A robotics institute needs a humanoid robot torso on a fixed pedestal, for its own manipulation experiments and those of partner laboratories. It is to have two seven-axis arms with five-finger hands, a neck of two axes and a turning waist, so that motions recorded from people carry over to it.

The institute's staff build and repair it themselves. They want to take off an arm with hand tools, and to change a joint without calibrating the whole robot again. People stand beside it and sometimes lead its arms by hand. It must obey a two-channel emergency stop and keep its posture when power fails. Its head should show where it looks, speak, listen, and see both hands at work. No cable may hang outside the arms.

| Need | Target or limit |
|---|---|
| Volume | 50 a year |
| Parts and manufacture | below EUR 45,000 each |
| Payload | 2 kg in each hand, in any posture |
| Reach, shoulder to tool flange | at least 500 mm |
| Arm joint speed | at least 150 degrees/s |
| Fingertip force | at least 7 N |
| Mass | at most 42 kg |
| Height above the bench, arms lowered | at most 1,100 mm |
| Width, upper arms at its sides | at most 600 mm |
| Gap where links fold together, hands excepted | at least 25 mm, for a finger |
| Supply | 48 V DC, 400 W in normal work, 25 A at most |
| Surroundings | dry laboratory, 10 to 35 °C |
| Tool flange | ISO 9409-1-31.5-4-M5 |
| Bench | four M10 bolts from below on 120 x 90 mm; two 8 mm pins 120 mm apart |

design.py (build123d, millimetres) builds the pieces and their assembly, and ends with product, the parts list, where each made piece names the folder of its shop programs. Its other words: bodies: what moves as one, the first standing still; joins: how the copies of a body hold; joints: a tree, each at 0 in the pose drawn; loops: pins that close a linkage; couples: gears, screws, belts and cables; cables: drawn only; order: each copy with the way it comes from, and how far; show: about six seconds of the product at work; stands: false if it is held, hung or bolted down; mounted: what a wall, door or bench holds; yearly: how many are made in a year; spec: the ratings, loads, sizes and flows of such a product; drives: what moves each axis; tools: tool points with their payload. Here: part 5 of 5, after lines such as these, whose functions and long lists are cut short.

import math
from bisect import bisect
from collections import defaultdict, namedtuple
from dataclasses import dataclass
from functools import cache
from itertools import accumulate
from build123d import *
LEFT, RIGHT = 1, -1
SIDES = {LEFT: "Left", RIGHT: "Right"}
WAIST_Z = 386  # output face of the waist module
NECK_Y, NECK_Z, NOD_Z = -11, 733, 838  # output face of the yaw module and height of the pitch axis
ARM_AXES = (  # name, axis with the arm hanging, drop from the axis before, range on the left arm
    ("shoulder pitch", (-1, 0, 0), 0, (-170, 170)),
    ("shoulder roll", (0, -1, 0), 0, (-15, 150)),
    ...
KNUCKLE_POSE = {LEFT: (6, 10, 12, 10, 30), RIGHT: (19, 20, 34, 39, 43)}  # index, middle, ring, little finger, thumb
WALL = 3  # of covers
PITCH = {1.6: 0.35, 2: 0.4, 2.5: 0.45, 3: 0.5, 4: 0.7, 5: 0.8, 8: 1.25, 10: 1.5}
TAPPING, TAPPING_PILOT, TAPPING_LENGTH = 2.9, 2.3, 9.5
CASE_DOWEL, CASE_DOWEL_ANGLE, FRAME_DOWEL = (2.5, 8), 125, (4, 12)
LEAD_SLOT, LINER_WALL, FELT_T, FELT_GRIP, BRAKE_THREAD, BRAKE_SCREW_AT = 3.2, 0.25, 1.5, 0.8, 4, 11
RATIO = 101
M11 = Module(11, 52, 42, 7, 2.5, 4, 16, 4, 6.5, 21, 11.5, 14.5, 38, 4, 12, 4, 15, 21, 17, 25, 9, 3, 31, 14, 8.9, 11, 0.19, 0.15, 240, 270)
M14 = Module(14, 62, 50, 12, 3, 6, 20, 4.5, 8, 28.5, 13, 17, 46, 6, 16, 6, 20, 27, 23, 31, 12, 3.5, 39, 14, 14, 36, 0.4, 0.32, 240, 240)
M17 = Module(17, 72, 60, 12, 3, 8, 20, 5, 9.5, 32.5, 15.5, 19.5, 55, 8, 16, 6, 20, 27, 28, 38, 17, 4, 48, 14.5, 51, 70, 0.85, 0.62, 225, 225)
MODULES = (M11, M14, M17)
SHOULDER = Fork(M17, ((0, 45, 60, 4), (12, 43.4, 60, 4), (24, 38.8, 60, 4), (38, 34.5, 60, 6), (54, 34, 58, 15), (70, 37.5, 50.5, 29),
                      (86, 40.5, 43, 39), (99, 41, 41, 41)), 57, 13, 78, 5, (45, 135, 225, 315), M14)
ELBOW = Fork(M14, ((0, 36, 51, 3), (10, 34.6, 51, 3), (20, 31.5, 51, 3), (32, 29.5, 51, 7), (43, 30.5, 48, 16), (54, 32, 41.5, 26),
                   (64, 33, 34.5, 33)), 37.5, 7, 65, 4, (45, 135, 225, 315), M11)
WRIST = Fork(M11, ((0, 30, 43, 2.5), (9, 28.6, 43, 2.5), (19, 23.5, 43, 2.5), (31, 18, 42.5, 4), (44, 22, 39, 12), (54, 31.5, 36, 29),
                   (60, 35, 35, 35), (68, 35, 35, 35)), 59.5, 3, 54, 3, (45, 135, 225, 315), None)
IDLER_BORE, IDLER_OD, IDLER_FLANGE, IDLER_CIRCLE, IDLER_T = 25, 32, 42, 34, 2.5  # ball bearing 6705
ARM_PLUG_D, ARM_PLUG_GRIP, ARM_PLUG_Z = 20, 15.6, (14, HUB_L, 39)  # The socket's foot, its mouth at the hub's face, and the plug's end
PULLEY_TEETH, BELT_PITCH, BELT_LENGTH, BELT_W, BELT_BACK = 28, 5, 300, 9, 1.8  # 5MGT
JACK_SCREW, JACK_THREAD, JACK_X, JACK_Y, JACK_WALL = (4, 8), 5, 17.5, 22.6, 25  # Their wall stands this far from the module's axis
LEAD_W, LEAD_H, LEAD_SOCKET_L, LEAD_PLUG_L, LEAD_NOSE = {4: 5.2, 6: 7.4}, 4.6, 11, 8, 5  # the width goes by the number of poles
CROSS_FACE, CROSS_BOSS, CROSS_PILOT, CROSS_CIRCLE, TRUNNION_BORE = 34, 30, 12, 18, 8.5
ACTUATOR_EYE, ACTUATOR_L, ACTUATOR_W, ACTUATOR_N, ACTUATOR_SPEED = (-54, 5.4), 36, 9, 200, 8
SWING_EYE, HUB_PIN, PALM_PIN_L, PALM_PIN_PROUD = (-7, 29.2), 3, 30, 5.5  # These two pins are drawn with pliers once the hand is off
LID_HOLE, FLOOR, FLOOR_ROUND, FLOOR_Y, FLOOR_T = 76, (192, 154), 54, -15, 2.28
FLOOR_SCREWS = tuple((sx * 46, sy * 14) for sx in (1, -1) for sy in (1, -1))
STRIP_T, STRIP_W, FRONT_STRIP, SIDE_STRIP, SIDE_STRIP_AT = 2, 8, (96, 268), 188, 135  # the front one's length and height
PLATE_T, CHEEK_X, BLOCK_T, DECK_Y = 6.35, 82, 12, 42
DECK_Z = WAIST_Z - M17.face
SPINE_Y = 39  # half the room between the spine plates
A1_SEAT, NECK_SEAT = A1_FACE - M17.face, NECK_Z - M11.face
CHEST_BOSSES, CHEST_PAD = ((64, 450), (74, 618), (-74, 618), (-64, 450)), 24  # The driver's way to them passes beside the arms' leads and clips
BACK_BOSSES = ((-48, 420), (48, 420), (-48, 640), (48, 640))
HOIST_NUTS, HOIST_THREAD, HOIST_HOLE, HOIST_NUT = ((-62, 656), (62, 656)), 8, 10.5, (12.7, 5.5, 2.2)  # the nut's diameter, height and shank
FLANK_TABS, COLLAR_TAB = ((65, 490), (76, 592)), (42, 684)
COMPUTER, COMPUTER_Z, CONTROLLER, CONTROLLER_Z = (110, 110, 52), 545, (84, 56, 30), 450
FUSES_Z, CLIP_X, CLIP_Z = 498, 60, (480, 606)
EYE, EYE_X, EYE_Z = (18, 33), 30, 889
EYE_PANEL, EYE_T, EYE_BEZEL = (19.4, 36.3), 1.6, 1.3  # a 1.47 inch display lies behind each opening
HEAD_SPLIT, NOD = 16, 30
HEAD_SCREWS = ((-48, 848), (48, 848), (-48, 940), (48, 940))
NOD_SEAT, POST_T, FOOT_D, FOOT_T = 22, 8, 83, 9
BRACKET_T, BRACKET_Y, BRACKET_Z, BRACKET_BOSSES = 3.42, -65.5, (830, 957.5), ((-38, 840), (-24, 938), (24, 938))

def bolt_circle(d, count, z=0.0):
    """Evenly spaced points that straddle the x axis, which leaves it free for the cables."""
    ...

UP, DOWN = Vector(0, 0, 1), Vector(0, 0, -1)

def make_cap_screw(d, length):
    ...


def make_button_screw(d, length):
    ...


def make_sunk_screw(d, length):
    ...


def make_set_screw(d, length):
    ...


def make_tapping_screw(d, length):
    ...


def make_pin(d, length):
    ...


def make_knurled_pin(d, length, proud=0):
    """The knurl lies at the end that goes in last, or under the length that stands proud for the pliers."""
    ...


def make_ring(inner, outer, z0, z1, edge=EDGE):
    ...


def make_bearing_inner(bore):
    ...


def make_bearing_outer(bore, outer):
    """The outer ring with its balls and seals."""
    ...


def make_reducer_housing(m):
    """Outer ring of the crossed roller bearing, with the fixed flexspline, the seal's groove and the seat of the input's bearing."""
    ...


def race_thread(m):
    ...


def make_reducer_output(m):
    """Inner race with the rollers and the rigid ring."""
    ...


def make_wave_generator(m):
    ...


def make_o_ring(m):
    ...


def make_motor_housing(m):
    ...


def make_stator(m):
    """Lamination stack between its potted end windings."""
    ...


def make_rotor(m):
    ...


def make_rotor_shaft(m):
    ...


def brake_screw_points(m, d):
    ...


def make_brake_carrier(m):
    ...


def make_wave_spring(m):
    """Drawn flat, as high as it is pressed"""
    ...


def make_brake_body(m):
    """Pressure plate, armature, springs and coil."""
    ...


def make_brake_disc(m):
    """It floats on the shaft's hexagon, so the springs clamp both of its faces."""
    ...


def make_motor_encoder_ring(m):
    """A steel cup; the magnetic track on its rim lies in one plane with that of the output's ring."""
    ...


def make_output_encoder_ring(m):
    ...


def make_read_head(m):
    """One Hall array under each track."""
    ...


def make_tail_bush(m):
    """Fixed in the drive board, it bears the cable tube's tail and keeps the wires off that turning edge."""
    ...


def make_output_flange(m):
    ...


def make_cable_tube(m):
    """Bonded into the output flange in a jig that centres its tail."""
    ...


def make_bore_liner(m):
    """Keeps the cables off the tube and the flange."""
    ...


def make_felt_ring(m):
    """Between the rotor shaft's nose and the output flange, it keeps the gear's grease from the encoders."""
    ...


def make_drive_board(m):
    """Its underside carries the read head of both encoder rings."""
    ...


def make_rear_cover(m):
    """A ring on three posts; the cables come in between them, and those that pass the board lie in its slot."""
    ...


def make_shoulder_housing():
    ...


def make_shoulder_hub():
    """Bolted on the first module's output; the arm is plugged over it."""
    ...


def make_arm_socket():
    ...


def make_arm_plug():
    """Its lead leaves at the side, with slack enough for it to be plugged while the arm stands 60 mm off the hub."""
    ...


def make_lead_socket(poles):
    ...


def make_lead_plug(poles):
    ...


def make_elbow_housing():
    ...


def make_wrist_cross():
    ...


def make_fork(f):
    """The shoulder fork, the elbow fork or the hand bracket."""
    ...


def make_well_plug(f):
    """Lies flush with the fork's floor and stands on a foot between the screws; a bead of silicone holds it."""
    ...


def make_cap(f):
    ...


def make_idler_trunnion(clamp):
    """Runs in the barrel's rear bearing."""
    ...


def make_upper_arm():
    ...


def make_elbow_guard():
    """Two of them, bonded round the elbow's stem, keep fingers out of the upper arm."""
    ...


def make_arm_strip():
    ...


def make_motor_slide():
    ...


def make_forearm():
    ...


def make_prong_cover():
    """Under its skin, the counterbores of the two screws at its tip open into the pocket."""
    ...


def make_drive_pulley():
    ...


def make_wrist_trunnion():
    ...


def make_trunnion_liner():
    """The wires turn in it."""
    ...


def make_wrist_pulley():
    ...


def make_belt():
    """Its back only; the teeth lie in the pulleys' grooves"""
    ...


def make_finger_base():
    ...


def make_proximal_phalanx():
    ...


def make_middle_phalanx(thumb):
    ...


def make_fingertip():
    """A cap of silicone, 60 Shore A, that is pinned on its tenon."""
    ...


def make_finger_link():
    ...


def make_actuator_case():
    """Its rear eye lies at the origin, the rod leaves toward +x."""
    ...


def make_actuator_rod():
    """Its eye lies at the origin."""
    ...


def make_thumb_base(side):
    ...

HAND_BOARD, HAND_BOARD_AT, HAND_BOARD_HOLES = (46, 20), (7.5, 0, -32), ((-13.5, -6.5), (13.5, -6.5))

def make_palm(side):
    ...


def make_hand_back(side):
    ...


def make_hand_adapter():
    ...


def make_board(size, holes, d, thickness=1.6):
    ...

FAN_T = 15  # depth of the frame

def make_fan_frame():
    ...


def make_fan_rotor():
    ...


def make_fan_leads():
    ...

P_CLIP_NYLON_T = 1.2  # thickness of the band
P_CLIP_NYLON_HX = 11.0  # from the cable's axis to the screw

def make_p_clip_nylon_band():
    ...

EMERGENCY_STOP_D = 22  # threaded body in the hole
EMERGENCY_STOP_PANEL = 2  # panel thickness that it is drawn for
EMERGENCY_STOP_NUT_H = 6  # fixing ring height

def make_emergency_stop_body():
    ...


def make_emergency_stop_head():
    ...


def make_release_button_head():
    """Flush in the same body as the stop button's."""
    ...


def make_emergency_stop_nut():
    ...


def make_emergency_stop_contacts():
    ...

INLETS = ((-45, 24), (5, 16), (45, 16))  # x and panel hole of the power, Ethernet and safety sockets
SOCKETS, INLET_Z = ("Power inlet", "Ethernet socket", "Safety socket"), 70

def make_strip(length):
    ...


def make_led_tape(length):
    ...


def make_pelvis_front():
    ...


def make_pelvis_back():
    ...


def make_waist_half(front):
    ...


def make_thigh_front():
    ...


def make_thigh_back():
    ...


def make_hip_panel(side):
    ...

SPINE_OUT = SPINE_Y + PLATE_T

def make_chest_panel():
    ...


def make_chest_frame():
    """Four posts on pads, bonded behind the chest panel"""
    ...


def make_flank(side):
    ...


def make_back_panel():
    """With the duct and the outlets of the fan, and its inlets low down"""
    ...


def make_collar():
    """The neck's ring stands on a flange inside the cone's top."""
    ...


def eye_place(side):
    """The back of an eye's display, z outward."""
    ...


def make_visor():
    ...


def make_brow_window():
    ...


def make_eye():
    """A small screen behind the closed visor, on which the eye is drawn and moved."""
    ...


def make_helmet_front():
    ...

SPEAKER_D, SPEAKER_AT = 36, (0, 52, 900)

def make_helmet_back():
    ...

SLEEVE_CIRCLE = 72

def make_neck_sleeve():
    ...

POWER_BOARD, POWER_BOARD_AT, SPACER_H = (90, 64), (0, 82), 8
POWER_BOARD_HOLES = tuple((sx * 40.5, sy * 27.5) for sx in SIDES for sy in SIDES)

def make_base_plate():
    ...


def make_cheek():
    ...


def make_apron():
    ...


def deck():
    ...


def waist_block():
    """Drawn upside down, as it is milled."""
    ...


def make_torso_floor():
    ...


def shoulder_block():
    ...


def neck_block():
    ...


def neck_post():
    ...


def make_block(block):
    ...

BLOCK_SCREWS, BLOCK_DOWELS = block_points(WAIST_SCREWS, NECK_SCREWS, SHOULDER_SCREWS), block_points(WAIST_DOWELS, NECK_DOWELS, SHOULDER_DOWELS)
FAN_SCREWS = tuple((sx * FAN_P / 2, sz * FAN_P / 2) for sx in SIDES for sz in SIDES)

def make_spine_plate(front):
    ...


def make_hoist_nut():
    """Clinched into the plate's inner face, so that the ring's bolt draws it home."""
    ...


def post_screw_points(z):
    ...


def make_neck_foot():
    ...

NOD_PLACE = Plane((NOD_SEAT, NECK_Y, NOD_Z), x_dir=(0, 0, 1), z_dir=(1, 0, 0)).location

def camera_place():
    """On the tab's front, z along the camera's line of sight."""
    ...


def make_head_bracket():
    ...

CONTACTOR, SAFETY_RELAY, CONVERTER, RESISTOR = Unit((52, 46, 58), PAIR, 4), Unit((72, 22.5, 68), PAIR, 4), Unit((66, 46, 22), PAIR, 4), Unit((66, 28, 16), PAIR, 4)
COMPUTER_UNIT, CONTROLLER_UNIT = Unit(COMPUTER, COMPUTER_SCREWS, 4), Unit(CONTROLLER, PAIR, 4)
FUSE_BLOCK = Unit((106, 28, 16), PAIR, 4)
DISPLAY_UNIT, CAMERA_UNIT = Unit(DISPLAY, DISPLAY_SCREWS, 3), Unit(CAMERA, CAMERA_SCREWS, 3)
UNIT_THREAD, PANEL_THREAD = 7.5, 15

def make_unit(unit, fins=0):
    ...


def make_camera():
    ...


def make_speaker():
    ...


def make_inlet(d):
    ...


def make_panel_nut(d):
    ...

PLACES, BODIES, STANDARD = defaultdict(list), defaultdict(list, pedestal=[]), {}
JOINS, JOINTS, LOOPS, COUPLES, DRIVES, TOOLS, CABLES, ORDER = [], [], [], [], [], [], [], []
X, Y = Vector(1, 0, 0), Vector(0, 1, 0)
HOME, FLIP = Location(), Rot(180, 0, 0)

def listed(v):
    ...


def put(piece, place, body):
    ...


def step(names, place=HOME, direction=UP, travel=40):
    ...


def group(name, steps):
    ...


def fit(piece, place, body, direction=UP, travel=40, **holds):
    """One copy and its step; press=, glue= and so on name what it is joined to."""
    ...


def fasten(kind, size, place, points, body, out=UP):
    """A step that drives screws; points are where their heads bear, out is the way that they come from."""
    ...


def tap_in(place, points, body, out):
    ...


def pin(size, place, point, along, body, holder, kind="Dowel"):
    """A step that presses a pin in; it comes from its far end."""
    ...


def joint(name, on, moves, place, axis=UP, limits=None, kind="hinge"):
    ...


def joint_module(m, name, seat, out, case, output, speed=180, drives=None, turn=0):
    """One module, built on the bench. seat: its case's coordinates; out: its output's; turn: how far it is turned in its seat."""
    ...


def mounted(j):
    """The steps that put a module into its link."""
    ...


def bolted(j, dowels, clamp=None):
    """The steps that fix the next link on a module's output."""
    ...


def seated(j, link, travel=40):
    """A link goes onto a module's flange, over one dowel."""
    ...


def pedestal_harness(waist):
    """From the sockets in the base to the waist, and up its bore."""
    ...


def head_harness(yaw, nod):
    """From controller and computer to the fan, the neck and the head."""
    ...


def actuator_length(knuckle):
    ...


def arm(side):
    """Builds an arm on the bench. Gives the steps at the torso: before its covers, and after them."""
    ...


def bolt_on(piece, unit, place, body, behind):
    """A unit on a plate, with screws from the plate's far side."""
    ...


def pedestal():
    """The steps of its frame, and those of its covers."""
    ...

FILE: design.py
def head(yaw):
    """The steps of neck and head: below the collar, and after it."""
    foot, lay = fit("Neck foot", yaw.out, "neck")
    post = group("neck post", [lay, fit("Neck post", NOD_PLACE, "neck", X)[1], fasten("Cap", (4, 12), yaw.out, post_screw_points(3.4), "neck", DOWN)])
    nod = joint_module(M11, "neck pitch", NOD_PLACE, NOD_PLACE, "neck", "head", 90)
    joint("neck pitch", "neck", "head", NOD_PLACE, UP, (-NOD, NOD))
    head_harness(yaw, nod)
    ahead = Plane((0, BRACKET_Y - BRACKET_T, EYE_Z), x_dir=X, z_dir=-Y).location
    bracket = group("head bracket", [fit("Head bracket", HOME, "head")[1], *bolt_on("Display controller", DISPLAY_UNIT, ahead, "head", BRACKET_T),
                                     *bolt_on("Depth camera", CAMERA_UNIT, camera_place(), "head", BRACKET_T)])
    pins, screws = bolted(nod, 1, BRACKET_T)
    front, lay = fit("Helmet front", HOME, "head")
    eyes = [fit("Eye", eye_place(side), "head", DOWN, glue=front)[1] for side in SIDES]
    face = group("face", [lay, *eyes, *(fit(piece, HOME, "head", -Y, glue=front)[1] for piece in ("Visor", "Brow window"))])
    back, lay = fit("Helmet back", HOME, "head")
    nape = group("nape", [lay, fit("Speaker", Plane(SPEAKER_AT, z_dir=Y).location, "head", DOWN, glue=back)[1]])
    return seated(yaw, post), [
        fit("Neck sleeve", yaw.out, "neck", UP, 140)[1], fasten("Button", (3, 8), yaw.out, bolt_circle(SLEEVE_CIRCLE, 2, FOOT_T + 2), "neck"), *mounted(nod),
        step(bracket, HOME, X), *pins, screws, step(face, HOME, -Y, 130), tap_in(HOME, [(x, BRACKET_Y, z) for x, z in BRACKET_BOSSES], "head", Y),
        step(nape, HOME, Y, 80), tap_in(HOME, [(x, HEAD_SPLIT + 2.2, z) for x, z in HEAD_SCREWS], "head", Y)]


def joints_above(body):
    return next(([*joints_above(j["on"]), j["name"]] for j in JOINTS if j["moves"] == body), [])


def robot():
    frame, covers = pedestal()
    deck_at, neck_at = Pos(0, 0, DECK_Z), Pos(0, NECK_Y, NECK_SEAT)
    joint("waist", "pedestal", "torso", deck_at, UP, (-90, 90))
    waist = joint_module(M17, "waist", deck_at, deck_at, "pedestal", "torso", 60)
    joint("neck yaw", "torso", "neck", neck_at, UP, (-80, 80))
    yaw = joint_module(M11, "neck yaw", neck_at, neck_at, "torso", "neck", 90)
    pedestal_harness(waist)
    arms = [arm(side) for side in SIDES]
    neck, top = head(yaw)
    body, plate = "torso", lambda y: Plane.XZ.offset(-y).location
    inside = lambda z: Plane((0, -SPINE_Y, z), x_dir=X, z_dir=Y).location
    fan_at = Plane((0, SPINE_Y, COMPUTER_Z), x_dir=X, z_dir=-Y).location
    fan = [put("Fan frame", fan_at, body), put("Fan rotor", fan_at, "fan"), put("Fan leads", fan_at, body)]
    joint("fan", body, "fan", fan_at)
    rear_plate, lay = fit("Rear spine plate", plate(SPINE_OUT), body)
    nuts = [fit("Hoist nut", plate(SPINE_Y) * Pos(*p), body, press=rear_plate)[1] for p in HOIST_NUTS]
    rear = group("rear spine", [lay, *nuts, step(fan, fan_at), fasten("Cap", (4, 20), fan_at, [(*p, FAN_T) for p in FAN_SCREWS], body),
                                *bolt_on("Fuse block", FUSE_BLOCK, Plane((0, SPINE_OUT, FUSES_Z), x_dir=X, z_dir=Y).location, body, PLATE_T)])
    clips = [Plane((side * CLIP_X, -SPINE_Y, z), x_dir=X * -side, z_dir=Y).location for side in SIDES for z in CLIP_Z]
    clipped = [s for at in clips for s in (fit("Cable clip", at, body)[1], fasten("Button", (4, 8), at, [(P_CLIP_NYLON_HX, 0, 2 * P_CLIP_NYLON_T + 0.2)], body))]
    blocks = [step(put("Shoulder block", at, body), HOME, Y) for at, *_ in arms] + [fit("Neck block", Pos(0, 0, NECK_SEAT), body, Y)[1]]
    spine_plate, lay = fit("Front spine plate", plate(-SPINE_Y), body)
    front = group("front spine", [lay, *(pin(FRAME_DOWEL, HOME, (x, -SPINE_OUT, z), Y, body, spine_plate) for x, z in BLOCK_DOWELS)])
    floor_at = Pos(0, 0, WAIST_Z - 1 - FLOOR_T)
    base = group("waist block", [fit("Waist block", waist.out * FLIP, body)[1], fit("Torso floor", floor_at, body, DOWN)[1],
                                 fasten("Sunk", (3, 8), floor_at, [(*p, 0) for p in FLOOR_SCREWS], body, DOWN)])
    spine = lambda side: fasten("Cap", (5, 16), HOME, [(x, side * SPINE_OUT, z) for x, z in BLOCK_SCREWS], body, Y * side)
    tabs = lambda points: fasten("Button", (4, 10), HOME, [(x, SPINE_OUT + 3.5, z) for x, z in points], body, Y)
    steps = [*frame, *mounted(waist), *seated(waist, base), step(front, HOME, -Y), *blocks, spine(-1),
             *bolt_on("Computer", COMPUTER_UNIT, inside(COMPUTER_Z), body, PLATE_T), *bolt_on("Motion controller", CONTROLLER_UNIT, inside(CONTROLLER_Z), body, PLATE_T),
             *clipped, step(rear, HOME, Y), spine(1), *mounted(yaw), *neck, *(s for _, early, _ in arms for s in early), *covers,
             fit("Collar", HOME, body, UP, 200)[1], tabs([(side * COLLAR_TAB[0], COLLAR_TAB[1]) for side in SIDES])]
    for side, word in SIDES.items():
        steps += [fit(f"{word} flank", HOME, body, X * side, 110)[1], tabs([(side * x, z) for x, z in FLANK_TABS])]
    panel, lay = fit("Chest panel", HOME, body)
    steps += [step(group("chest", [lay, fit("Chest frame", HOME, body, Y, 110, glue=panel)[1]]), HOME, -Y, 130), fasten("Tapping", (TAPPING, 13), HOME, [(x, -SPINE_Y, z) for x, z in CHEST_BOSSES], body, Y),
              fit("Back panel", HOME, body, Y, 60)[1], tabs(BACK_BOSSES), *top, *(s for _, _, late in arms for s in late)]
    ORDER.extend(steps)
    for j in JOINTS:
        if j["name"].endswith(("push", "swing")):
            j["after"] = {name: 0 for name in joints_above(j["on"]) if not name.endswith("actuator")}


robot()


def copies(piece, shape):
    return [place * shape for place in PLACES[piece]]


# ======== What the pieces are

WHITE, BLACK, BRIGHT = "white paint", "black paint", "bright aluminium"
ALUMINIUM, CAST_ALUMINIUM, NYLON = "aluminium 6061-T6", "aluminium A356", "PA12"
PIECES = {piece: {"bought": size, "finish": "blackened steel" if "screw" in piece else "bright steel"} | ({"material": "hardened steel"} if "hardened" in size else {})
          for piece, size in STANDARD.items()}


def made(material, finish, *pieces):
    PIECES.update({piece: {"folder": piece.lower().replace(" ", "_"), "material": material, "finish": finish} for piece in pieces})


def bought(piece, name, material, finish, grams, **more):
    PIECES[piece] = {"bought": name, "material": material, "finish": finish, "grams": grams, **more}


def threads(points, d, depth, along=UP):
    return [{"male": False, "d": d, "pitch": PITCH[d], "from": listed(p), "to": listed(p + along * depth)} for p in points]


def bought_unit(piece, name, unit, finish, grams):
    bought(piece, name, "aluminium", finish, grams, threads=threads([Vector(*p) for p in unit.holes], unit.thread, UNIT_THREAD))


for m, (gear, output, cam, stator, magnets, brake) in zip(MODULES, ((73, 56, 16, 56, 14, 52), (128, 100, 30, 104, 26, 76), (186, 168, 50, 205, 55, 125))):
    n = m.size
    made(ALUMINIUM, BRIGHT, *(f"{piece} {n}" for piece in ("Motor housing", "Brake carrier", "Rear cover", "Output flange")))
    made("steel C45", "bright steel", f"Rotor shaft {n}")
    made("stainless steel 304", "bright steel", f"Cable tube {n}")
    made("FR4", "green plastic", f"Drive board {n}")
    reducer = f"strain wave reducer, hollow high-torque unit {n}, {RATIO} to 1, {m.rated} N m average, {m.peak} N m peak, {m.gear_l} long, with sealed crossed roller bearing and a seat for the input's bearing"
    bought(f"Reducer {n} housing", reducer, "alloy steel", "grey steel", gear)
    bought(f"Reducer {n} output", reducer, "bearing steel", "bright steel", output, threads=threads(bolt_circle(m.out_circle, m.out_screws, m.race_z), 3, -race_thread(m)))
    bought(f"Reducer {n} wave generator", reducer, "bearing steel", "bright steel", cam)
    motor = f"frameless torque motor {m.can_d} x {m.stack}, bore {m.rotor_seat}, 48 V, {m.motor_torque} N m, with thermistor"
    bought(f"Motor {n} stator", motor, "laminated silicon steel and copper, potted", "copper", stator)
    bought(f"Motor {n} rotor", motor, "steel ring with neodymium magnets", "nickel", magnets)
    for part, grams in (("body", brake), ("disc", brake // 12)):
        bought(f"Brake {n} {part}", f"spring-applied brake {m.brake_torque} N m, 24 V, {m.brake_d} x {m.brake_h}, floating disc for a hexagon of {m.hexagon:g}", "steel", "dark grey steel", grams)
    PIECES[f"Brake {n} body"]["threads"] = [thread for p, inward in brake_screw_points(m, m.brake_d) for thread in threads([p], 2, BRAKE_THREAD, inward)]
    bought(f"Bore liner {n}", f"thin-wall polyamide tube {m.bore} x {LINER_WALL}, cut to length", NYLON, "white plastic", round(m.bore * (m.face - m.cover_z) / 1200, 1))
    PIECES[f"O-ring {n}"] = {"bought": f"ORING {m.can_d - 2}x1", "material": "rubber NBR", "finish": "black rubber"}
for size, sizes, grams in ((6702, "15 x 21 x 4", 3.4), (6704, "20 x 27 x 4", 5.8), (6705, "25 x 32 x 4", 7.2)):
    for ring, share in (("inner", 0.35), ("outer", 0.65)):
        bought(f"Bearing {size} {ring} ring", f"ball bearing {size}-2RS, {sizes}", "bearing steel", "bright steel", round(grams * share, 1))
for size, m in ((6702, M11), (6704, M14)):
    bought(f"Wave spring {size}", f"wave spring washer for bearing {size}, 1.2 high when free", "spring steel", "blackened steel", 0.2, flexible=True)
    bought(f"Felt ring {size}", f"oiled felt seal ring {m.tube_d - FELT_GRIP} x {m.journal - 0.5}, 2 thick when free", "felt", "grey felt", 0.1)
    encoder = f"dual magnetic encoder kit for a tube of {m.tube_d}, 3.3 V, SPI: two absolute multipole nonius rings, 17 bit for the motor and 18 bit for the output, and their read head"
    bought(f"Motor encoder ring {size}", encoder, "steel with bonded magnet", "dark grey steel", m.journal // 3)
    bought(f"Output encoder ring {size}", encoder, "steel with bonded magnet", "dark grey steel", m.tube_d // 4)
    bought(f"Encoder head {size}", encoder, "FR4", "black plastic", 0.2)
    made("PA6", "white plastic", f"Tail bush {size}")

made(CAST_ALUMINIUM, WHITE, "Shoulder fork", "Elbow housing", "Elbow fork", "Forearm", "Hand bracket", "Finger base", "Proximal phalanx", "Middle phalanx", "Thumb tip",
     "Left thumb base", "Right thumb base")
made(CAST_ALUMINIUM, BLACK, "Shoulder housing", "Wrist cross")
made(ALUMINIUM, WHITE, "Upper arm")
made(ALUMINIUM, BRIGHT, "Shoulder hub", "Idler trunnion 4", "Idler trunnion 6", "Wrist trunnion", "Wrist pulley", "Drive pulley", "Motor slide", "Hand adapter",
     "Deck", "Waist block", "Shoulder block", "Neck block", "Neck foot", "Neck post", "Front spine plate", "Rear spine plate")
made("aluminium 5052-H32", BRIGHT, "Head bracket")
made("aluminium 5052-H32", BLACK, "Torso floor")
made("mild steel S235", BLACK, "Base plate", "Cheek", "Apron")
made("stainless steel 304", "bright steel", "Finger link")
made(NYLON, WHITE, "Shoulder cap", "Elbow cap", "Wrist cap", "Shoulder plug", "Elbow plug", "Arm strip", "Prong cover",
     *(f"{word} {piece}" for word in SIDES.values() for piece in ("hip panel", "palm", "hand back")))
made(NYLON, "white plastic", "Chest frame")
made("ABS", WHITE, "Chest panel")
made("silicone", "white plastic", "Fingertip")
made(NYLON, BLACK, "Waist front", "Waist back", "Pelvis front", "Pelvis back", "Thigh front", "Thigh back", "Left flank", "Right flank", "Back panel", "Collar", "Neck sleeve",
     "Helmet front", "Helmet back", "Elbow guard")
made("acrylic", "#28282c clear", "Visor")  # smoked, over the helmet's black face
made("acrylic", "#08080a plastic", "Brow window")
made("acrylic", "#f08a14 plastic", "Front light", "Side light")
made("FR4", "green plastic", "Power board", "Hand board")

for part, grams in (("case", 22), ("rod", 2)):
    bought(f"Finger actuator {part}", f"micro linear actuator 8 V, 0.5 A, 10 mm stroke, {ACTUATOR_N} N at {ACTUATOR_SPEED // 2} mm/s, {ACTUATOR_SPEED} mm/s free, with an 8 mm coreless motor "
           "and planetary gear beside its self-locking lead screw, potentiometer and bus driver", "steel", "black plastic" if part == "case" else "bright steel", grams)
bought("Belt", f"polyurethane timing belt with carbon cords {BELT_LENGTH}-5MGT-{BELT_W}, endless, 800 N working pull at low speed", "polyurethane", "black rubber", 9)
for part, grams in (("socket", 6), ("plug", 5)):
    bought(f"Arm {part}", f"keyed round connector {ARM_PLUG_D} mm, 8 poles, 60 V, 8 A, latching, with crimp contacts and an angled plug", "PBT-GF30", "black plastic", grams)
    for poles in LEAD_W:
        bought(f"Lead {part} {poles}", f"slim keyed in-line connector, 2.2 mm pitch, {poles} poles, 60 V, 6.5 A, latching, with crimp contacts", "PBT-GF30", "white plastic", poles / 10)
bought("Eye", "colour display 1.47 inch, {} x {}, 172 x 320 dots, SPI, 3.3 V, 0.2 W".format(*EYE_PANEL), "glass", "white plastic", 2)
bought("Cable clip", "nylon P-clip 6.5 mm, 10 wide, M4, black", "PA6", "black plastic", 0.7)
bought("Trunnion liner", f"thin-wall polyamide tube {TRUNNION_BORE - 2 * LINER_WALL:g} x {LINER_WALL}, cut to length", NYLON, "white plastic", 0.1)
bought("Spacer", f"spacer sleeve 3.2 x 6 x {SPACER_H}", "aluminium", BRIGHT, 0.4)
bought("Hoist nut", f"self-clinching nut M{HOIST_THREAD}, steel, zinc-plated, for a {HOIST_HOLE} mm hole", "steel", "zinc steel", 4,
       threads=threads([DOWN * HOIST_NUT[2]], HOIST_THREAD, sum(HOIST_NUT[1:])))
bought("Front LED tape", "LED tape 12 V, 4 mm wide, orange, 0.5 W", "FR4", "white plastic", 1)
bought("Side LED tape", "LED tape 12 V, 4 mm wide, orange, 1.2 W", "FR4", "white plastic", 2)
fine = lambda d, male, z0, z1: [{"male": male, "d": d, "pitch": 1.5, "from": [0, 0, z0], "to": [0, 0, z1]}]
for piece, (_, d), name, grams in zip(SOCKETS, INLETS, ("keyed power inlet for a 24 mm hole, 2 poles, 60 V, 30 A", "circular connector M12 D, 4 pins, panel, front mount, for Ethernet",
                                                        "circular connector M12 A, 8 pins, panel, front mount, 30 V, 2 A"), (40, 21, 21)):
    bought(piece, name, "brass", "nickel", grams, threads=fine(d, True, -PANEL_THREAD, 0))
    bought(f"Panel nut M{d}", f"thin lock nut M{d} x 1.5", "brass", "nickel", d // 5, threads=fine(d, False, -WALL - 3, -WALL))
FAN = "axial fan 60 x 60 x 15, 12 V, 28 m3/h"
for piece, name, colour, grams in (("Stop button", "emergency stop button 22 mm, 40 mm head, twist release, 2 NC", "red", 14),
                                   ("Release button", "industrial push button 22 mm, momentary, flush, 2 NO, 24 V, 6 A", "blue", 2)):
    bought(f"{piece} body", name, "PA6", "black plastic", 14, threads=fine(EMERGENCY_STOP_D, True, -13, -0.5))
    bought(f"{piece} head", name, "PA6", f"{colour} plastic", grams)
    bought(f"{piece} nut", name, "PA6", "grey plastic", 4, threads=fine(EMERGENCY_STOP_D, False, -EMERGENCY_STOP_PANEL - EMERGENCY_STOP_NUT_H, -EMERGENCY_STOP_PANEL))
    bought(f"{piece} contacts", name, "PA6", "grey plastic", 28)
bought("Fan frame", FAN, "PBT-GF30", "black plastic", 24.4)
bought("Fan rotor", FAN, "PBT-GF30", "dark grey plastic", 16.8)
bought("Fan leads", FAN, "copper wire in PVC", "black plastic", 0.2)
bought_unit("Fuse block", "fuse block 60 V with a 0 V bar and ten fuses 5 x 20, time lag: nine of 6.3 A, one of 3.15 A", FUSE_BLOCK, "black plastic", 70)
bought("Speaker", "voice module with 36 mm speaker and microphone, USB 5 V, 2 W", "steel", "black plastic", 24)
bought_unit("Contactor", "DC contactor 48 V, 50 A, 24 V coil with suppressor and mirror contact", CONTACTOR, "grey plastic", 190)
bought_unit("Safety relay", "safety relay 24 V, two channels, monitored reset, 2 NO", SAFETY_RELAY, "yellow plastic", 150)
bought_unit("Braking resistor", "shunt regulator 54 V with braking resistor, 50 W", RESISTOR, "gold", 70)
bought_unit("Converter 24 V", "DC-DC converter 48 V to 24 V, 150 W", CONVERTER, "grey aluminium", 140)
bought_unit("Converter 12 V", "DC-DC converter 48 V to 12 V, 100 W", CONVERTER, "grey aluminium", 140)
bought_unit("Computer", "embedded AI computer 12 V, 40 W, with heat sink", COMPUTER_UNIT, "dark grey aluminium", 750)
bought_unit("Motion controller", "motion controller with Ethernet and four CAN FD ports, 24 V, 6 W", CONTROLLER_UNIT, "grey aluminium", 190)
bought_unit("Display controller", "controller for two SPI displays with USB hub, 5 V, 1.5 W", DISPLAY_UNIT, "black plastic", 40)
bought_unit("Depth camera", "stereo depth camera, 87 x 58 degrees, USB 5 V, 2 W", CAMERA_UNIT, "black plastic", 45)


def limb(side, angles, knuckles):
    word = SIDES[side].lower()
    digits = zip(("index finger", "middle finger", "ring finger", "little finger", "thumb"), knuckles, KNUCKLE_POSE[side])
    return ({f"{word} {name}": angle for (name, *_), angle in zip(ARM_AXES, angles)} | {f"{word} thumb swing": 0}
            | {f"{word} {digit} push": round(actuator_length(angle) - actuator_length(pose), 2) for digit, angle, pose in digits})


def scene(seconds, waist, yaw, nod, right, left):
    return {"move": {"waist": waist, "neck yaw": yaw, "neck pitch": nod, **limb(RIGHT, *right), **limb(LEFT, *left)}, "seconds": seconds}


OPEN, SHUT = (4, 4, 4, 4, 6), (30, 42, 55, 62, 24)
FETCH, READY = (25, 5, -10, -40, -85, 20, 10), (10, 10, 45, -20, 10, 0, 0)
OFFER, GREET = (50, 25, 10, -5, -20, -25, -25), (60, 35, 40, -45, 95, 30, 25)
SHOW = [
    scene(1.5, -20, -30, 15, (FETCH, OPEN), (READY, OPEN)), scene(0.9, -20, -30, 15, (FETCH, SHUT), (READY, OPEN)),
    scene(1.8, 25, 20, -8, (OFFER, SHUT), (GREET, SHUT)), scene(0.9, 25, 20, -8, (OFFER, OPEN), (GREET, OPEN)),
    scene(1.4, 0, 0, 0, ([0] * 7, KNUCKLE_POSE[RIGHT]), ([0] * 7, KNUCKLE_POSE[LEFT]))]

if __name__ == "__main__":
    assembly = Compound(children=[
        *copies("Base plate", make_base_plate()),  # Base plate
        *copies("Cheek", make_cheek()),  # Cheek
        *copies("Contactor", make_unit(CONTACTOR, 3)),  # Contactor
        *copies("Safety relay", make_unit(SAFETY_RELAY, 2)),  # Safety relay
        *copies("Braking resistor", make_unit(RESISTOR, 7)),  # Braking resistor
        *copies("Converter 24 V", make_unit(CONVERTER, 7)),  # Converter 24 V
        *copies("Converter 12 V", make_unit(CONVERTER, 7)),  # Converter 12 V
        *copies("Apron", make_apron()),  # Apron
        *copies("Spacer", make_ring(3.2, 6, 0, SPACER_H)),  # Spacer
        *copies("Power board", make_board(POWER_BOARD, POWER_BOARD_HOLES, 3.2)),  # Power board
        *copies("Deck", make_block(deck)),  # Deck
        *copies("Pelvis front", make_pelvis_front()),  # Pelvis front
        *copies("Front LED tape", make_led_tape(FRONT_STRIP[0])),  # Front LED tape
        *copies("Front light", make_strip(FRONT_STRIP[0])),  # Front light
        *copies("Pelvis back", make_pelvis_back()),  # Pelvis back
        *copies("Stop button body", make_emergency_stop_body()),  # Stop button body
        *copies("Stop button head", make_emergency_stop_head()),  # Stop button head
        *copies("Stop button nut", make_emergency_stop_nut()),  # Stop button nut
        *copies("Stop button contacts", make_emergency_stop_contacts()),  # Stop button contacts
        *copies("Release button body", make_emergency_stop_body()),  # Release button body
        *copies("Release button head", make_release_button_head()),  # Release button head
        *copies("Release button nut", make_emergency_stop_nut()),  # Release button nut
        *copies("Release button contacts", make_emergency_stop_contacts()),  # Release button contacts
        *copies("Thigh front", make_thigh_front()),  # Thigh front
        *copies("Thigh back", make_thigh_back()),  # Thigh back
        *copies("Power inlet", make_inlet(INLETS[0][1])),  # Power inlet
        *copies("Panel nut M24", make_panel_nut(24)),  # Panel nut M24
        *copies("Ethernet socket", make_inlet(INLETS[1][1])),  # Ethernet socket
        *copies("Panel nut M16", make_panel_nut(16)),  # Panel nut M16
        *copies("Safety socket", make_inlet(INLETS[2][1])),  # Safety socket
        *copies("Waist front", make_waist_half(True)),  # Waist front
        *copies("Waist back", make_waist_half(False)),  # Waist back
        *copies("Left hip panel", make_hip_panel(LEFT)),  # Left hip panel
        *copies("Side LED tape", make_led_tape(SIDE_STRIP)),  # Side LED tape
        *copies("Side light", make_strip(SIDE_STRIP)),  # Side light
        *copies("Right hip panel", make_hip_panel(RIGHT)),  # Right hip panel
        *copies("Motor housing 17", make_motor_housing(M17)),  # Motor housing 17
        *copies("Motor 17 stator", make_stator(M17)),  # Motor 17 stator
        *copies("Rotor shaft 17", make_rotor_shaft(M17)),  # Rotor shaft 17
        *copies("Motor 17 rotor", make_rotor(M17)),  # Motor 17 rotor
        *copies("Brake carrier 17", make_brake_carrier(M17)),  # Brake carrier 17
        *copies("Bearing 6704 outer ring", make_bearing_outer(M14.journal, M14.bearing_d)),  # Bearing 6704 outer ring
        *copies("Bearing 6704 inner ring", make_bearing_inner(M14.journal)),  # Bearing 6704 inner ring
        *copies("Wave spring 6704", make_wave_spring(M14)),  # Wave spring 6704
        *copies("Brake 17 body", make_brake_body(M17)),  # Brake 17 body
        *copies("Brake 17 disc", make_brake_disc(M17)),  # Brake 17 disc
        *copies("Reducer 17 housing", make_reducer_housing(M17)),  # Reducer 17 housing
        *copies("Reducer 17 output", make_reducer_output(M17)),  # Reducer 17 output
        *copies("Reducer 17 wave generator", make_wave_generator(M17)),  # Reducer 17 wave generator
        *copies("O-ring 17", make_o_ring(M17)),  # O-ring 17
        *copies("Output flange 17", make_output_flange(M17)),  # Output flange 17
        *copies("Cable tube 17", make_cable_tube(M17)),  # Cable tube 17
        *copies("Bore liner 17", make_bore_liner(M17)),  # Bore liner 17
        *copies("Felt ring 6704", make_felt_ring(M14)),  # Felt ring 6704
        *copies("Motor encoder ring 6704", make_motor_encoder_ring(M14)),  # Motor encoder ring 6704
        *copies("Output encoder ring 6704", make_output_encoder_ring(M14)),  # Output encoder ring 6704
        *copies("Encoder head 6704", make_read_head(M14)),  # Encoder head 6704
        *copies("Tail bush 6704", make_tail_bush(M14)),  # Tail bush 6704
        *copies("Drive board 17", make_drive_board(M17)),  # Drive board 17
        *copies("Rear cover 17", make_rear_cover(M17)),  # Rear cover 17
        *copies("Motor housing 11", make_motor_housing(M11)),  # Motor housing 11
        *copies("Motor 11 stator", make_stator(M11)),  # Motor 11 stator
        *copies("Rotor shaft 11", make_rotor_shaft(M11)),  # Rotor shaft 11
        *copies("Motor 11 rotor", make_rotor(M11)),  # Motor 11 rotor
        *copies("Brake carrier 11", make_brake_carrier(M11)),  # Brake carrier 11
        *copies("Bearing 6702 outer ring", make_bearing_outer(M11.journal, M11.bearing_d)),  # Bearing 6702 outer ring
        *copies("Bearing 6702 inner ring", make_bearing_inner(M11.journal)),  # Bearing 6702 inner ring
        *copies("Wave spring 6702", make_wave_spring(M11)),  # Wave spring 6702
        *copies("Brake 11 body", make_brake_body(M11)),  # Brake 11 body
        *copies("Brake 11 disc", make_brake_disc(M11)),  # Brake 11 disc
        *copies("Reducer 11 housing", make_reducer_housing(M11)),  # Reducer 11 housing
        *copies("Reducer 11 output", make_reducer_output(M11)),  # Reducer 11 output
        *copies("Reducer 11 wave generator", make_wave_generator(M11)),  # Reducer 11 wave generator
        *copies("O-ring 11", make_o_ring(M11)),  # O-ring 11
        *copies("Output flange 11", make_output_flange(M11)),  # Output flange 11
        *copies("Cable tube 11", make_cable_tube(M11)),  # Cable tube 11
        *copies("Bore liner 11", make_bore_liner(M11)),  # Bore liner 11
        *copies("Felt ring 6702", make_felt_ring(M11)),  # Felt ring 6702
        *copies("Motor encoder ring 6702", make_motor_encoder_ring(M11)),  # Motor encoder ring 6702
        *copies("Output encoder ring 6702", make_output_encoder_ring(M11)),  # Output encoder ring 6702
        *copies("Encoder head 6702", make_read_head(M11)),  # Encoder head 6702
        *copies("Tail bush 6702", make_tail_bush(M11)),  # Tail bush 6702
        *copies("Drive board 11", make_drive_board(M11)),  # Drive board 11
        *copies("Rear cover 11", make_rear_cover(M11)),  # Rear cover 11
        *copies("Hand bracket", make_fork(WRIST)),  # Hand bracket
        *copies("Wrist cross", make_wrist_cross()),  # Wrist cross
        *copies("Idler trunnion 4", make_idler_trunnion(M11.clamp)),  # Idler trunnion 4
        *copies("Bearing 6705 outer ring", make_bearing_outer(IDLER_BORE, IDLER_OD)),  # Bearing 6705 outer ring
        *copies("Bearing 6705 inner ring", make_bearing_inner(IDLER_BORE)),  # Bearing 6705 inner ring
        *copies("Wrist cap", make_cap(WRIST)),  # Wrist cap
        *copies("Hand adapter", make_hand_adapter()),  # Hand adapter
        *copies("Forearm", make_forearm()),  # Forearm
        *copies("Motor slide", make_motor_slide()),  # Motor slide
        *copies("Drive pulley", make_drive_pulley()),  # Drive pulley
        *copies("Wrist pulley", make_wrist_pulley()),  # Wrist pulley
        *copies("Wrist trunnion", make_wrist_trunnion()),  # Wrist trunnion
        *copies("Trunnion liner", make_trunnion_liner()),  # Trunnion liner
        *copies("Belt", make_belt()),  # Belt
        *copies("Prong cover", make_prong_cover()),  # Prong cover
        *copies("Elbow fork", make_fork(ELBOW)),  # Elbow fork
        *copies("Elbow plug", make_well_plug(ELBOW)),  # Elbow plug
        *copies("Motor housing 14", make_motor_housing(M14)),  # Motor housing 14

        *copies("Motor 14 stator", make_stator(M14)),  # Motor 14 stator
        *copies("Rotor shaft 14", make_rotor_shaft(M14)),  # Rotor shaft 14
        *copies("Motor 14 rotor", make_rotor(M14)),  # Motor 14 rotor
        *copies("Brake carrier 14", make_brake_carrier(M14)),  # Brake carrier 14
        *copies("Brake 14 body", make_brake_body(M14)),  # Brake 14 body
        *copies("Brake 14 disc", make_brake_disc(M14)),  # Brake 14 disc
        *copies("Reducer 14 housing", make_reducer_housing(M14)),  # Reducer 14 housing
        *copies("Reducer 14 output", make_reducer_output(M14)),  # Reducer 14 output
        *copies("Reducer 14 wave generator", make_wave_generator(M14)),  # Reducer 14 wave generator
        *copies("O-ring 14", make_o_ring(M14)),  # O-ring 14
        *copies("Output flange 14", make_output_flange(M14)),  # Output flange 14
        *copies("Cable tube 14", make_cable_tube(M14)),  # Cable tube 14
        *copies("Bore liner 14", make_bore_liner(M14)),  # Bore liner 14
        *copies("Drive board 14", make_drive_board(M14)),  # Drive board 14
        *copies("Rear cover 14", make_rear_cover(M14)),  # Rear cover 14
        *copies("Elbow housing", make_elbow_housing()),  # Elbow housing
        *copies("Idler trunnion 6", make_idler_trunnion(M14.clamp)),  # Idler trunnion 6
        *copies("Elbow cap", make_cap(ELBOW)),  # Elbow cap
        *copies("Upper arm", make_upper_arm()),  # Upper arm
        *copies("Elbow guard", make_elbow_guard()),  # Elbow guard
        *copies("Arm strip", make_arm_strip()),  # Arm strip
        *copies("Shoulder fork", make_fork(SHOULDER)),  # Shoulder fork
        *copies("Shoulder plug", make_well_plug(SHOULDER)),  # Shoulder plug
        *copies("Shoulder housing", make_shoulder_housing()),  # Shoulder housing
        *copies("Shoulder cap", make_cap(SHOULDER)),  # Shoulder cap
        *copies("Left palm", make_palm(LEFT)),  # Left palm
        *copies("Left thumb base", make_thumb_base(LEFT)),  # Left thumb base
        *copies("Proximal phalanx", make_proximal_phalanx()),  # Proximal phalanx
        *copies("Thumb tip", make_middle_phalanx(True)),  # Thumb tip
        *copies("Finger link", make_finger_link()),  # Finger link
        *copies("Finger actuator case", make_actuator_case()),  # Finger actuator case
        *copies("Finger actuator rod", make_actuator_rod()),  # Finger actuator rod
        *copies("Finger base", make_finger_base()),  # Finger base
        *copies("Middle phalanx", make_middle_phalanx(False)),  # Middle phalanx
        *copies("Fingertip", make_fingertip()),  # Fingertip
        *copies("Hand board", make_board(HAND_BOARD, HAND_BOARD_HOLES, 2.4)),  # Hand board
        *copies("Left hand back", make_hand_back(LEFT)),  # Left hand back
        *copies("Shoulder hub", make_shoulder_hub()),  # Shoulder hub
        *copies("Arm socket", make_arm_socket()),  # Arm socket
        *copies("Arm plug", make_arm_plug()),  # Arm plug
        *copies("Lead socket 4", make_lead_socket(4)),  # Lead socket 4
        *copies("Lead plug 4", make_lead_plug(4)),  # Lead plug 4
        *copies("Lead socket 6", make_lead_socket(6)),  # Lead socket 6
        *copies("Lead plug 6", make_lead_plug(6)),  # Lead plug 6
        *copies("Right palm", make_palm(RIGHT)),  # Right palm
        *copies("Right thumb base", make_thumb_base(RIGHT)),  # Right thumb base
        *copies("Right hand back", make_hand_back(RIGHT)),  # Right hand back
        *copies("Neck foot", make_neck_foot()),  # Neck foot
        *copies("Neck post", make_block(neck_post)),  # Neck post
        *copies("Head bracket", make_head_bracket()),  # Head bracket
        *copies("Display controller", make_unit(DISPLAY_UNIT)),  # Display controller
        *copies("Depth camera", make_camera()),  # Depth camera
        *copies("Helmet front", make_helmet_front()),  # Helmet front
        *copies("Visor", make_visor()),  # Visor
        *copies("Eye", make_eye()),  # Eye
        *copies("Brow window", make_brow_window()),  # Brow window
        *copies("Helmet back", make_helmet_back()),  # Helmet back
        *copies("Speaker", make_speaker()),  # Speaker
        *copies("Neck sleeve", make_neck_sleeve()),  # Neck sleeve
        *copies("Fan frame", make_fan_frame()),  # Fan frame
        *copies("Fan rotor", make_fan_rotor()),  # Fan rotor
        *copies("Fan leads", make_fan_leads()),  # Fan leads
        *copies("Rear spine plate", make_spine_plate(False)),  # Rear spine plate
        *copies("Hoist nut", make_hoist_nut()),  # Hoist nut
        *copies("Fuse block", make_unit(FUSE_BLOCK, 9)),  # Fuse block
        *copies("Cable clip", make_p_clip_nylon_band()),  # Cable clip
        *copies("Shoulder block", make_block(shoulder_block)),  # Shoulder block
        *copies("Neck block", make_block(neck_block)),  # Neck block
        *copies("Waist block", make_block(waist_block)),  # Waist block
        *copies("Torso floor", make_torso_floor()),  # Torso floor
        *copies("Front spine plate", make_spine_plate(True)),  # Front spine plate
        *copies("Computer", make_unit(COMPUTER_UNIT, 13)),  # Computer
        *copies("Motion controller", make_unit(CONTROLLER_UNIT)),  # Motion controller
        *copies("Collar", make_collar()),  # Collar
        *copies("Left flank", make_flank(LEFT)),  # Left flank
        *copies("Right flank", make_flank(RIGHT)),  # Right flank
        *copies("Chest panel", make_chest_panel()),  # Chest panel
        *copies("Chest frame", make_chest_frame()),  # Chest frame
        *copies("Back panel", make_back_panel()),  # Back panel
        *copies("Button screw M3x6, thread lock", make_button_screw(3, 6)),  # Button screw M3x6, thread lock
        *copies("Button screw M3x8, thread lock", make_button_screw(3, 8)),  # Button screw M3x8, thread lock
        *copies("Button screw M4x10, thread lock", make_button_screw(4, 10)),  # Button screw M4x10, thread lock
        *copies("Button screw M4x8, thread lock", make_button_screw(4, 8)),  # Button screw M4x8, thread lock
        *copies("Cap screw M1.6x8, thread lock", make_cap_screw(1.6, 8)),  # Cap screw M1.6x8, thread lock
        *copies("Cap screw M2.5x10, thread lock", make_cap_screw(2.5, 10)),  # Cap screw M2.5x10, thread lock
        *copies("Cap screw M2.5x16, thread lock", make_cap_screw(2.5, 16)),  # Cap screw M2.5x16, thread lock
        *copies("Cap screw M2x5, thread lock", make_cap_screw(2, 5)),  # Cap screw M2x5, thread lock
        *copies("Cap screw M2x8, thread lock", make_cap_screw(2, 8)),  # Cap screw M2x8, thread lock
        *copies("Cap screw M3x10, thread lock", make_cap_screw(3, 10)),  # Cap screw M3x10, thread lock
        *copies("Cap screw M3x12, thread lock", make_cap_screw(3, 12)),  # Cap screw M3x12, thread lock
        *copies("Cap screw M3x14, thread lock", make_cap_screw(3, 14)),  # Cap screw M3x14, thread lock
        *copies("Cap screw M3x16, thread lock", make_cap_screw(3, 16)),  # Cap screw M3x16, thread lock
        *copies("Cap screw M3x20, thread lock", make_cap_screw(3, 20)),  # Cap screw M3x20, thread lock
        *copies("Cap screw M3x8, thread lock", make_cap_screw(3, 8)),  # Cap screw M3x8, thread lock
        *copies("Cap screw M4x12, thread lock", make_cap_screw(4, 12)),  # Cap screw M4x12, thread lock
        *copies("Cap screw M4x20, thread lock", make_cap_screw(4, 20)),  # Cap screw M4x20, thread lock
        *copies("Cap screw M4x70, thread lock", make_cap_screw(4, 70)),  # Cap screw M4x70, thread lock
        *copies("Cap screw M5x12, thread lock", make_cap_screw(5, 12)),  # Cap screw M5x12, thread lock
        *copies("Cap screw M5x16, thread lock", make_cap_screw(5, 16)),  # Cap screw M5x16, thread lock
        *copies("Dowel 2.5x8", make_pin(2.5, 8)),  # Dowel 2.5x8
        *copies("Dowel 3x10", make_pin(3, 10)),  # Dowel 3x10
        *copies("Dowel 3x12", make_pin(3, 12)),  # Dowel 3x12
        *copies("Dowel 3x16", make_pin(3, 16)),  # Dowel 3x16
        *copies("Dowel 4x12", make_pin(4, 12)),  # Dowel 4x12
        *copies("Knurled pin 2x14", make_knurled_pin(2, 14)),  # Knurled pin 2x14
        *copies("Knurled pin 2x15", make_knurled_pin(2, 15)),  # Knurled pin 2x15
        *copies("Knurled pin 2x30", make_knurled_pin(2, PALM_PIN_L, PALM_PIN_PROUD)),  # Knurled pin 2x30
        *copies("Knurled pin 2x8", make_knurled_pin(2, 8)),  # Knurled pin 2x8
        *copies("Knurled pin 3x30", make_knurled_pin(3, PALM_PIN_L, PALM_PIN_PROUD)),  # Knurled pin 3x30
        *copies("Pin 2x14", make_pin(2, 14)),  # Pin 2x14
        *copies("Pin 5x12", make_pin(5, 12)),  # Pin 5x12
        *copies("Set screw M4x8, thread lock", make_set_screw(*JACK_SCREW)),  # Set screw M4x8, thread lock
        *copies("Sunk screw M2x4, thread lock", make_sunk_screw(2, 4)),  # Sunk screw M2x4, thread lock
        *copies("Sunk screw M2x5, thread lock", make_sunk_screw(2, 5)),  # Sunk screw M2x5, thread lock
        *copies("Sunk screw M2x8, thread lock", make_sunk_screw(2, 8)),  # Sunk screw M2x8, thread lock
        *copies("Sunk screw M3x8, thread lock", make_sunk_screw(3, 8)),  # Sunk screw M3x8, thread lock
        *copies("Sunk screw M4x10, thread lock", make_sunk_screw(4, 10)),  # Sunk screw M4x10, thread lock
        *copies("Sunk screw M5x12, thread lock", make_sunk_screw(5, 12)),  # Sunk screw M5x12, thread lock
        *copies("Tapping screw 2.2x6.5", make_tapping_screw(2.2, 6.5)),  # Tapping screw 2.2x6.5
        *copies("Tapping screw 2.2x9.5", make_tapping_screw(2.2, 9.5)),  # Tapping screw 2.2x9.5
        *copies("Tapping screw 2.9x13", make_tapping_screw(2.9, 13)),  # Tapping screw 2.9x13
        *copies("Tapping screw 2.9x9.5", make_tapping_screw(2.9, 9.5)),  # Tapping screw 2.9x9.5
    ])

product = {
    "name": "Humanoid robot torso with two seven-axis arms", "yearly": 50, "pieces": PIECES, "bodies": dict(BODIES), "joins": JOINS, "joints": JOINTS, "loops": LOOPS,
    "couples": COUPLES, "drives": DRIVES, "tools": TOOLS, "order": ORDER, "stands": False, "mounted": ["Base plate-1"],
    # 48 V, 25 A comes from an outside supply to the power inlet and the power board, which fuses it and shares it out:
    # - Drives, 48 V, 30 A fuse, 4 mm2: two contactors in series, the shunt regulator, and up the waist's bore to the fuse block behind the back panel.
    #   From there fused pairs of PTFE wire, 0.5 mm2, go to plugs with contacts of 6.5 A, and the controller's bus goes from drive board to drive board.
    #   An arm has four pairs, each on 6.3 A: shoulder pitch and shoulder roll (5.5 A each, 7.5 A for a second), arm twist with elbow (3 A, 7.5 A for a second),
    #   and wrist with hand (3.7 A). The last three pass the arm's plug in the shoulder hub. The waist has 6.3 A, the neck 3.15 A.
    #   The controller keeps all drives together under 20 A. A bead of silicone beside each socket takes the twist off its crimps
    # - Each drive board has the bridge for its motor and a keyed socket for its thermistor (leads through the carrier's slot), the output for its brake
    #   (24 V, pulsed from 48 V; its leads are soldered in), and the encoders' read head. The motor's leads are drawn to the board's edge, 5 mm short of their pads
    # - 8 V, 3.5 A in each hand: stepped down on the hand board, with a lead of supply and bus to each of the six actuators, 0.5 A each.
    # - 24 V, 6 A, from its converter: safety relay, contactor coils and motion controller.
    # - 12 V, 8 A, from its converter: computer and its fan, and through the power board the three light strips.
    # - 5 V, 1.5 A, USB from the computer, up the neck's bore before its plug is fitted: both eyes, depth camera, speaker and microphone.
    # The stop button and the safety socket lie in both channels of the safety relay. It drops both contactors: the drives go dead and the brakes close.
    # Only the reset button of the workstation, wired through the safety socket, pulls them in again.
    # The drives' rail has no other feed. The release button only signals: its two contacts go to two inputs of the motion controller, which compares them.
    # While it is held and the drives are live, the arms carry their own weight and can be led by hand; the hands keep their grip.
    # With the drives dead it does nothing: someone is freed by forcing elbow or shoulder against its friction brake, with 150 to 200 N at the wrist.
    "cables": CABLES,
    "show": SHOW,
    "spec": {"grams": 37000, "volts": 48, "watts": 400}}
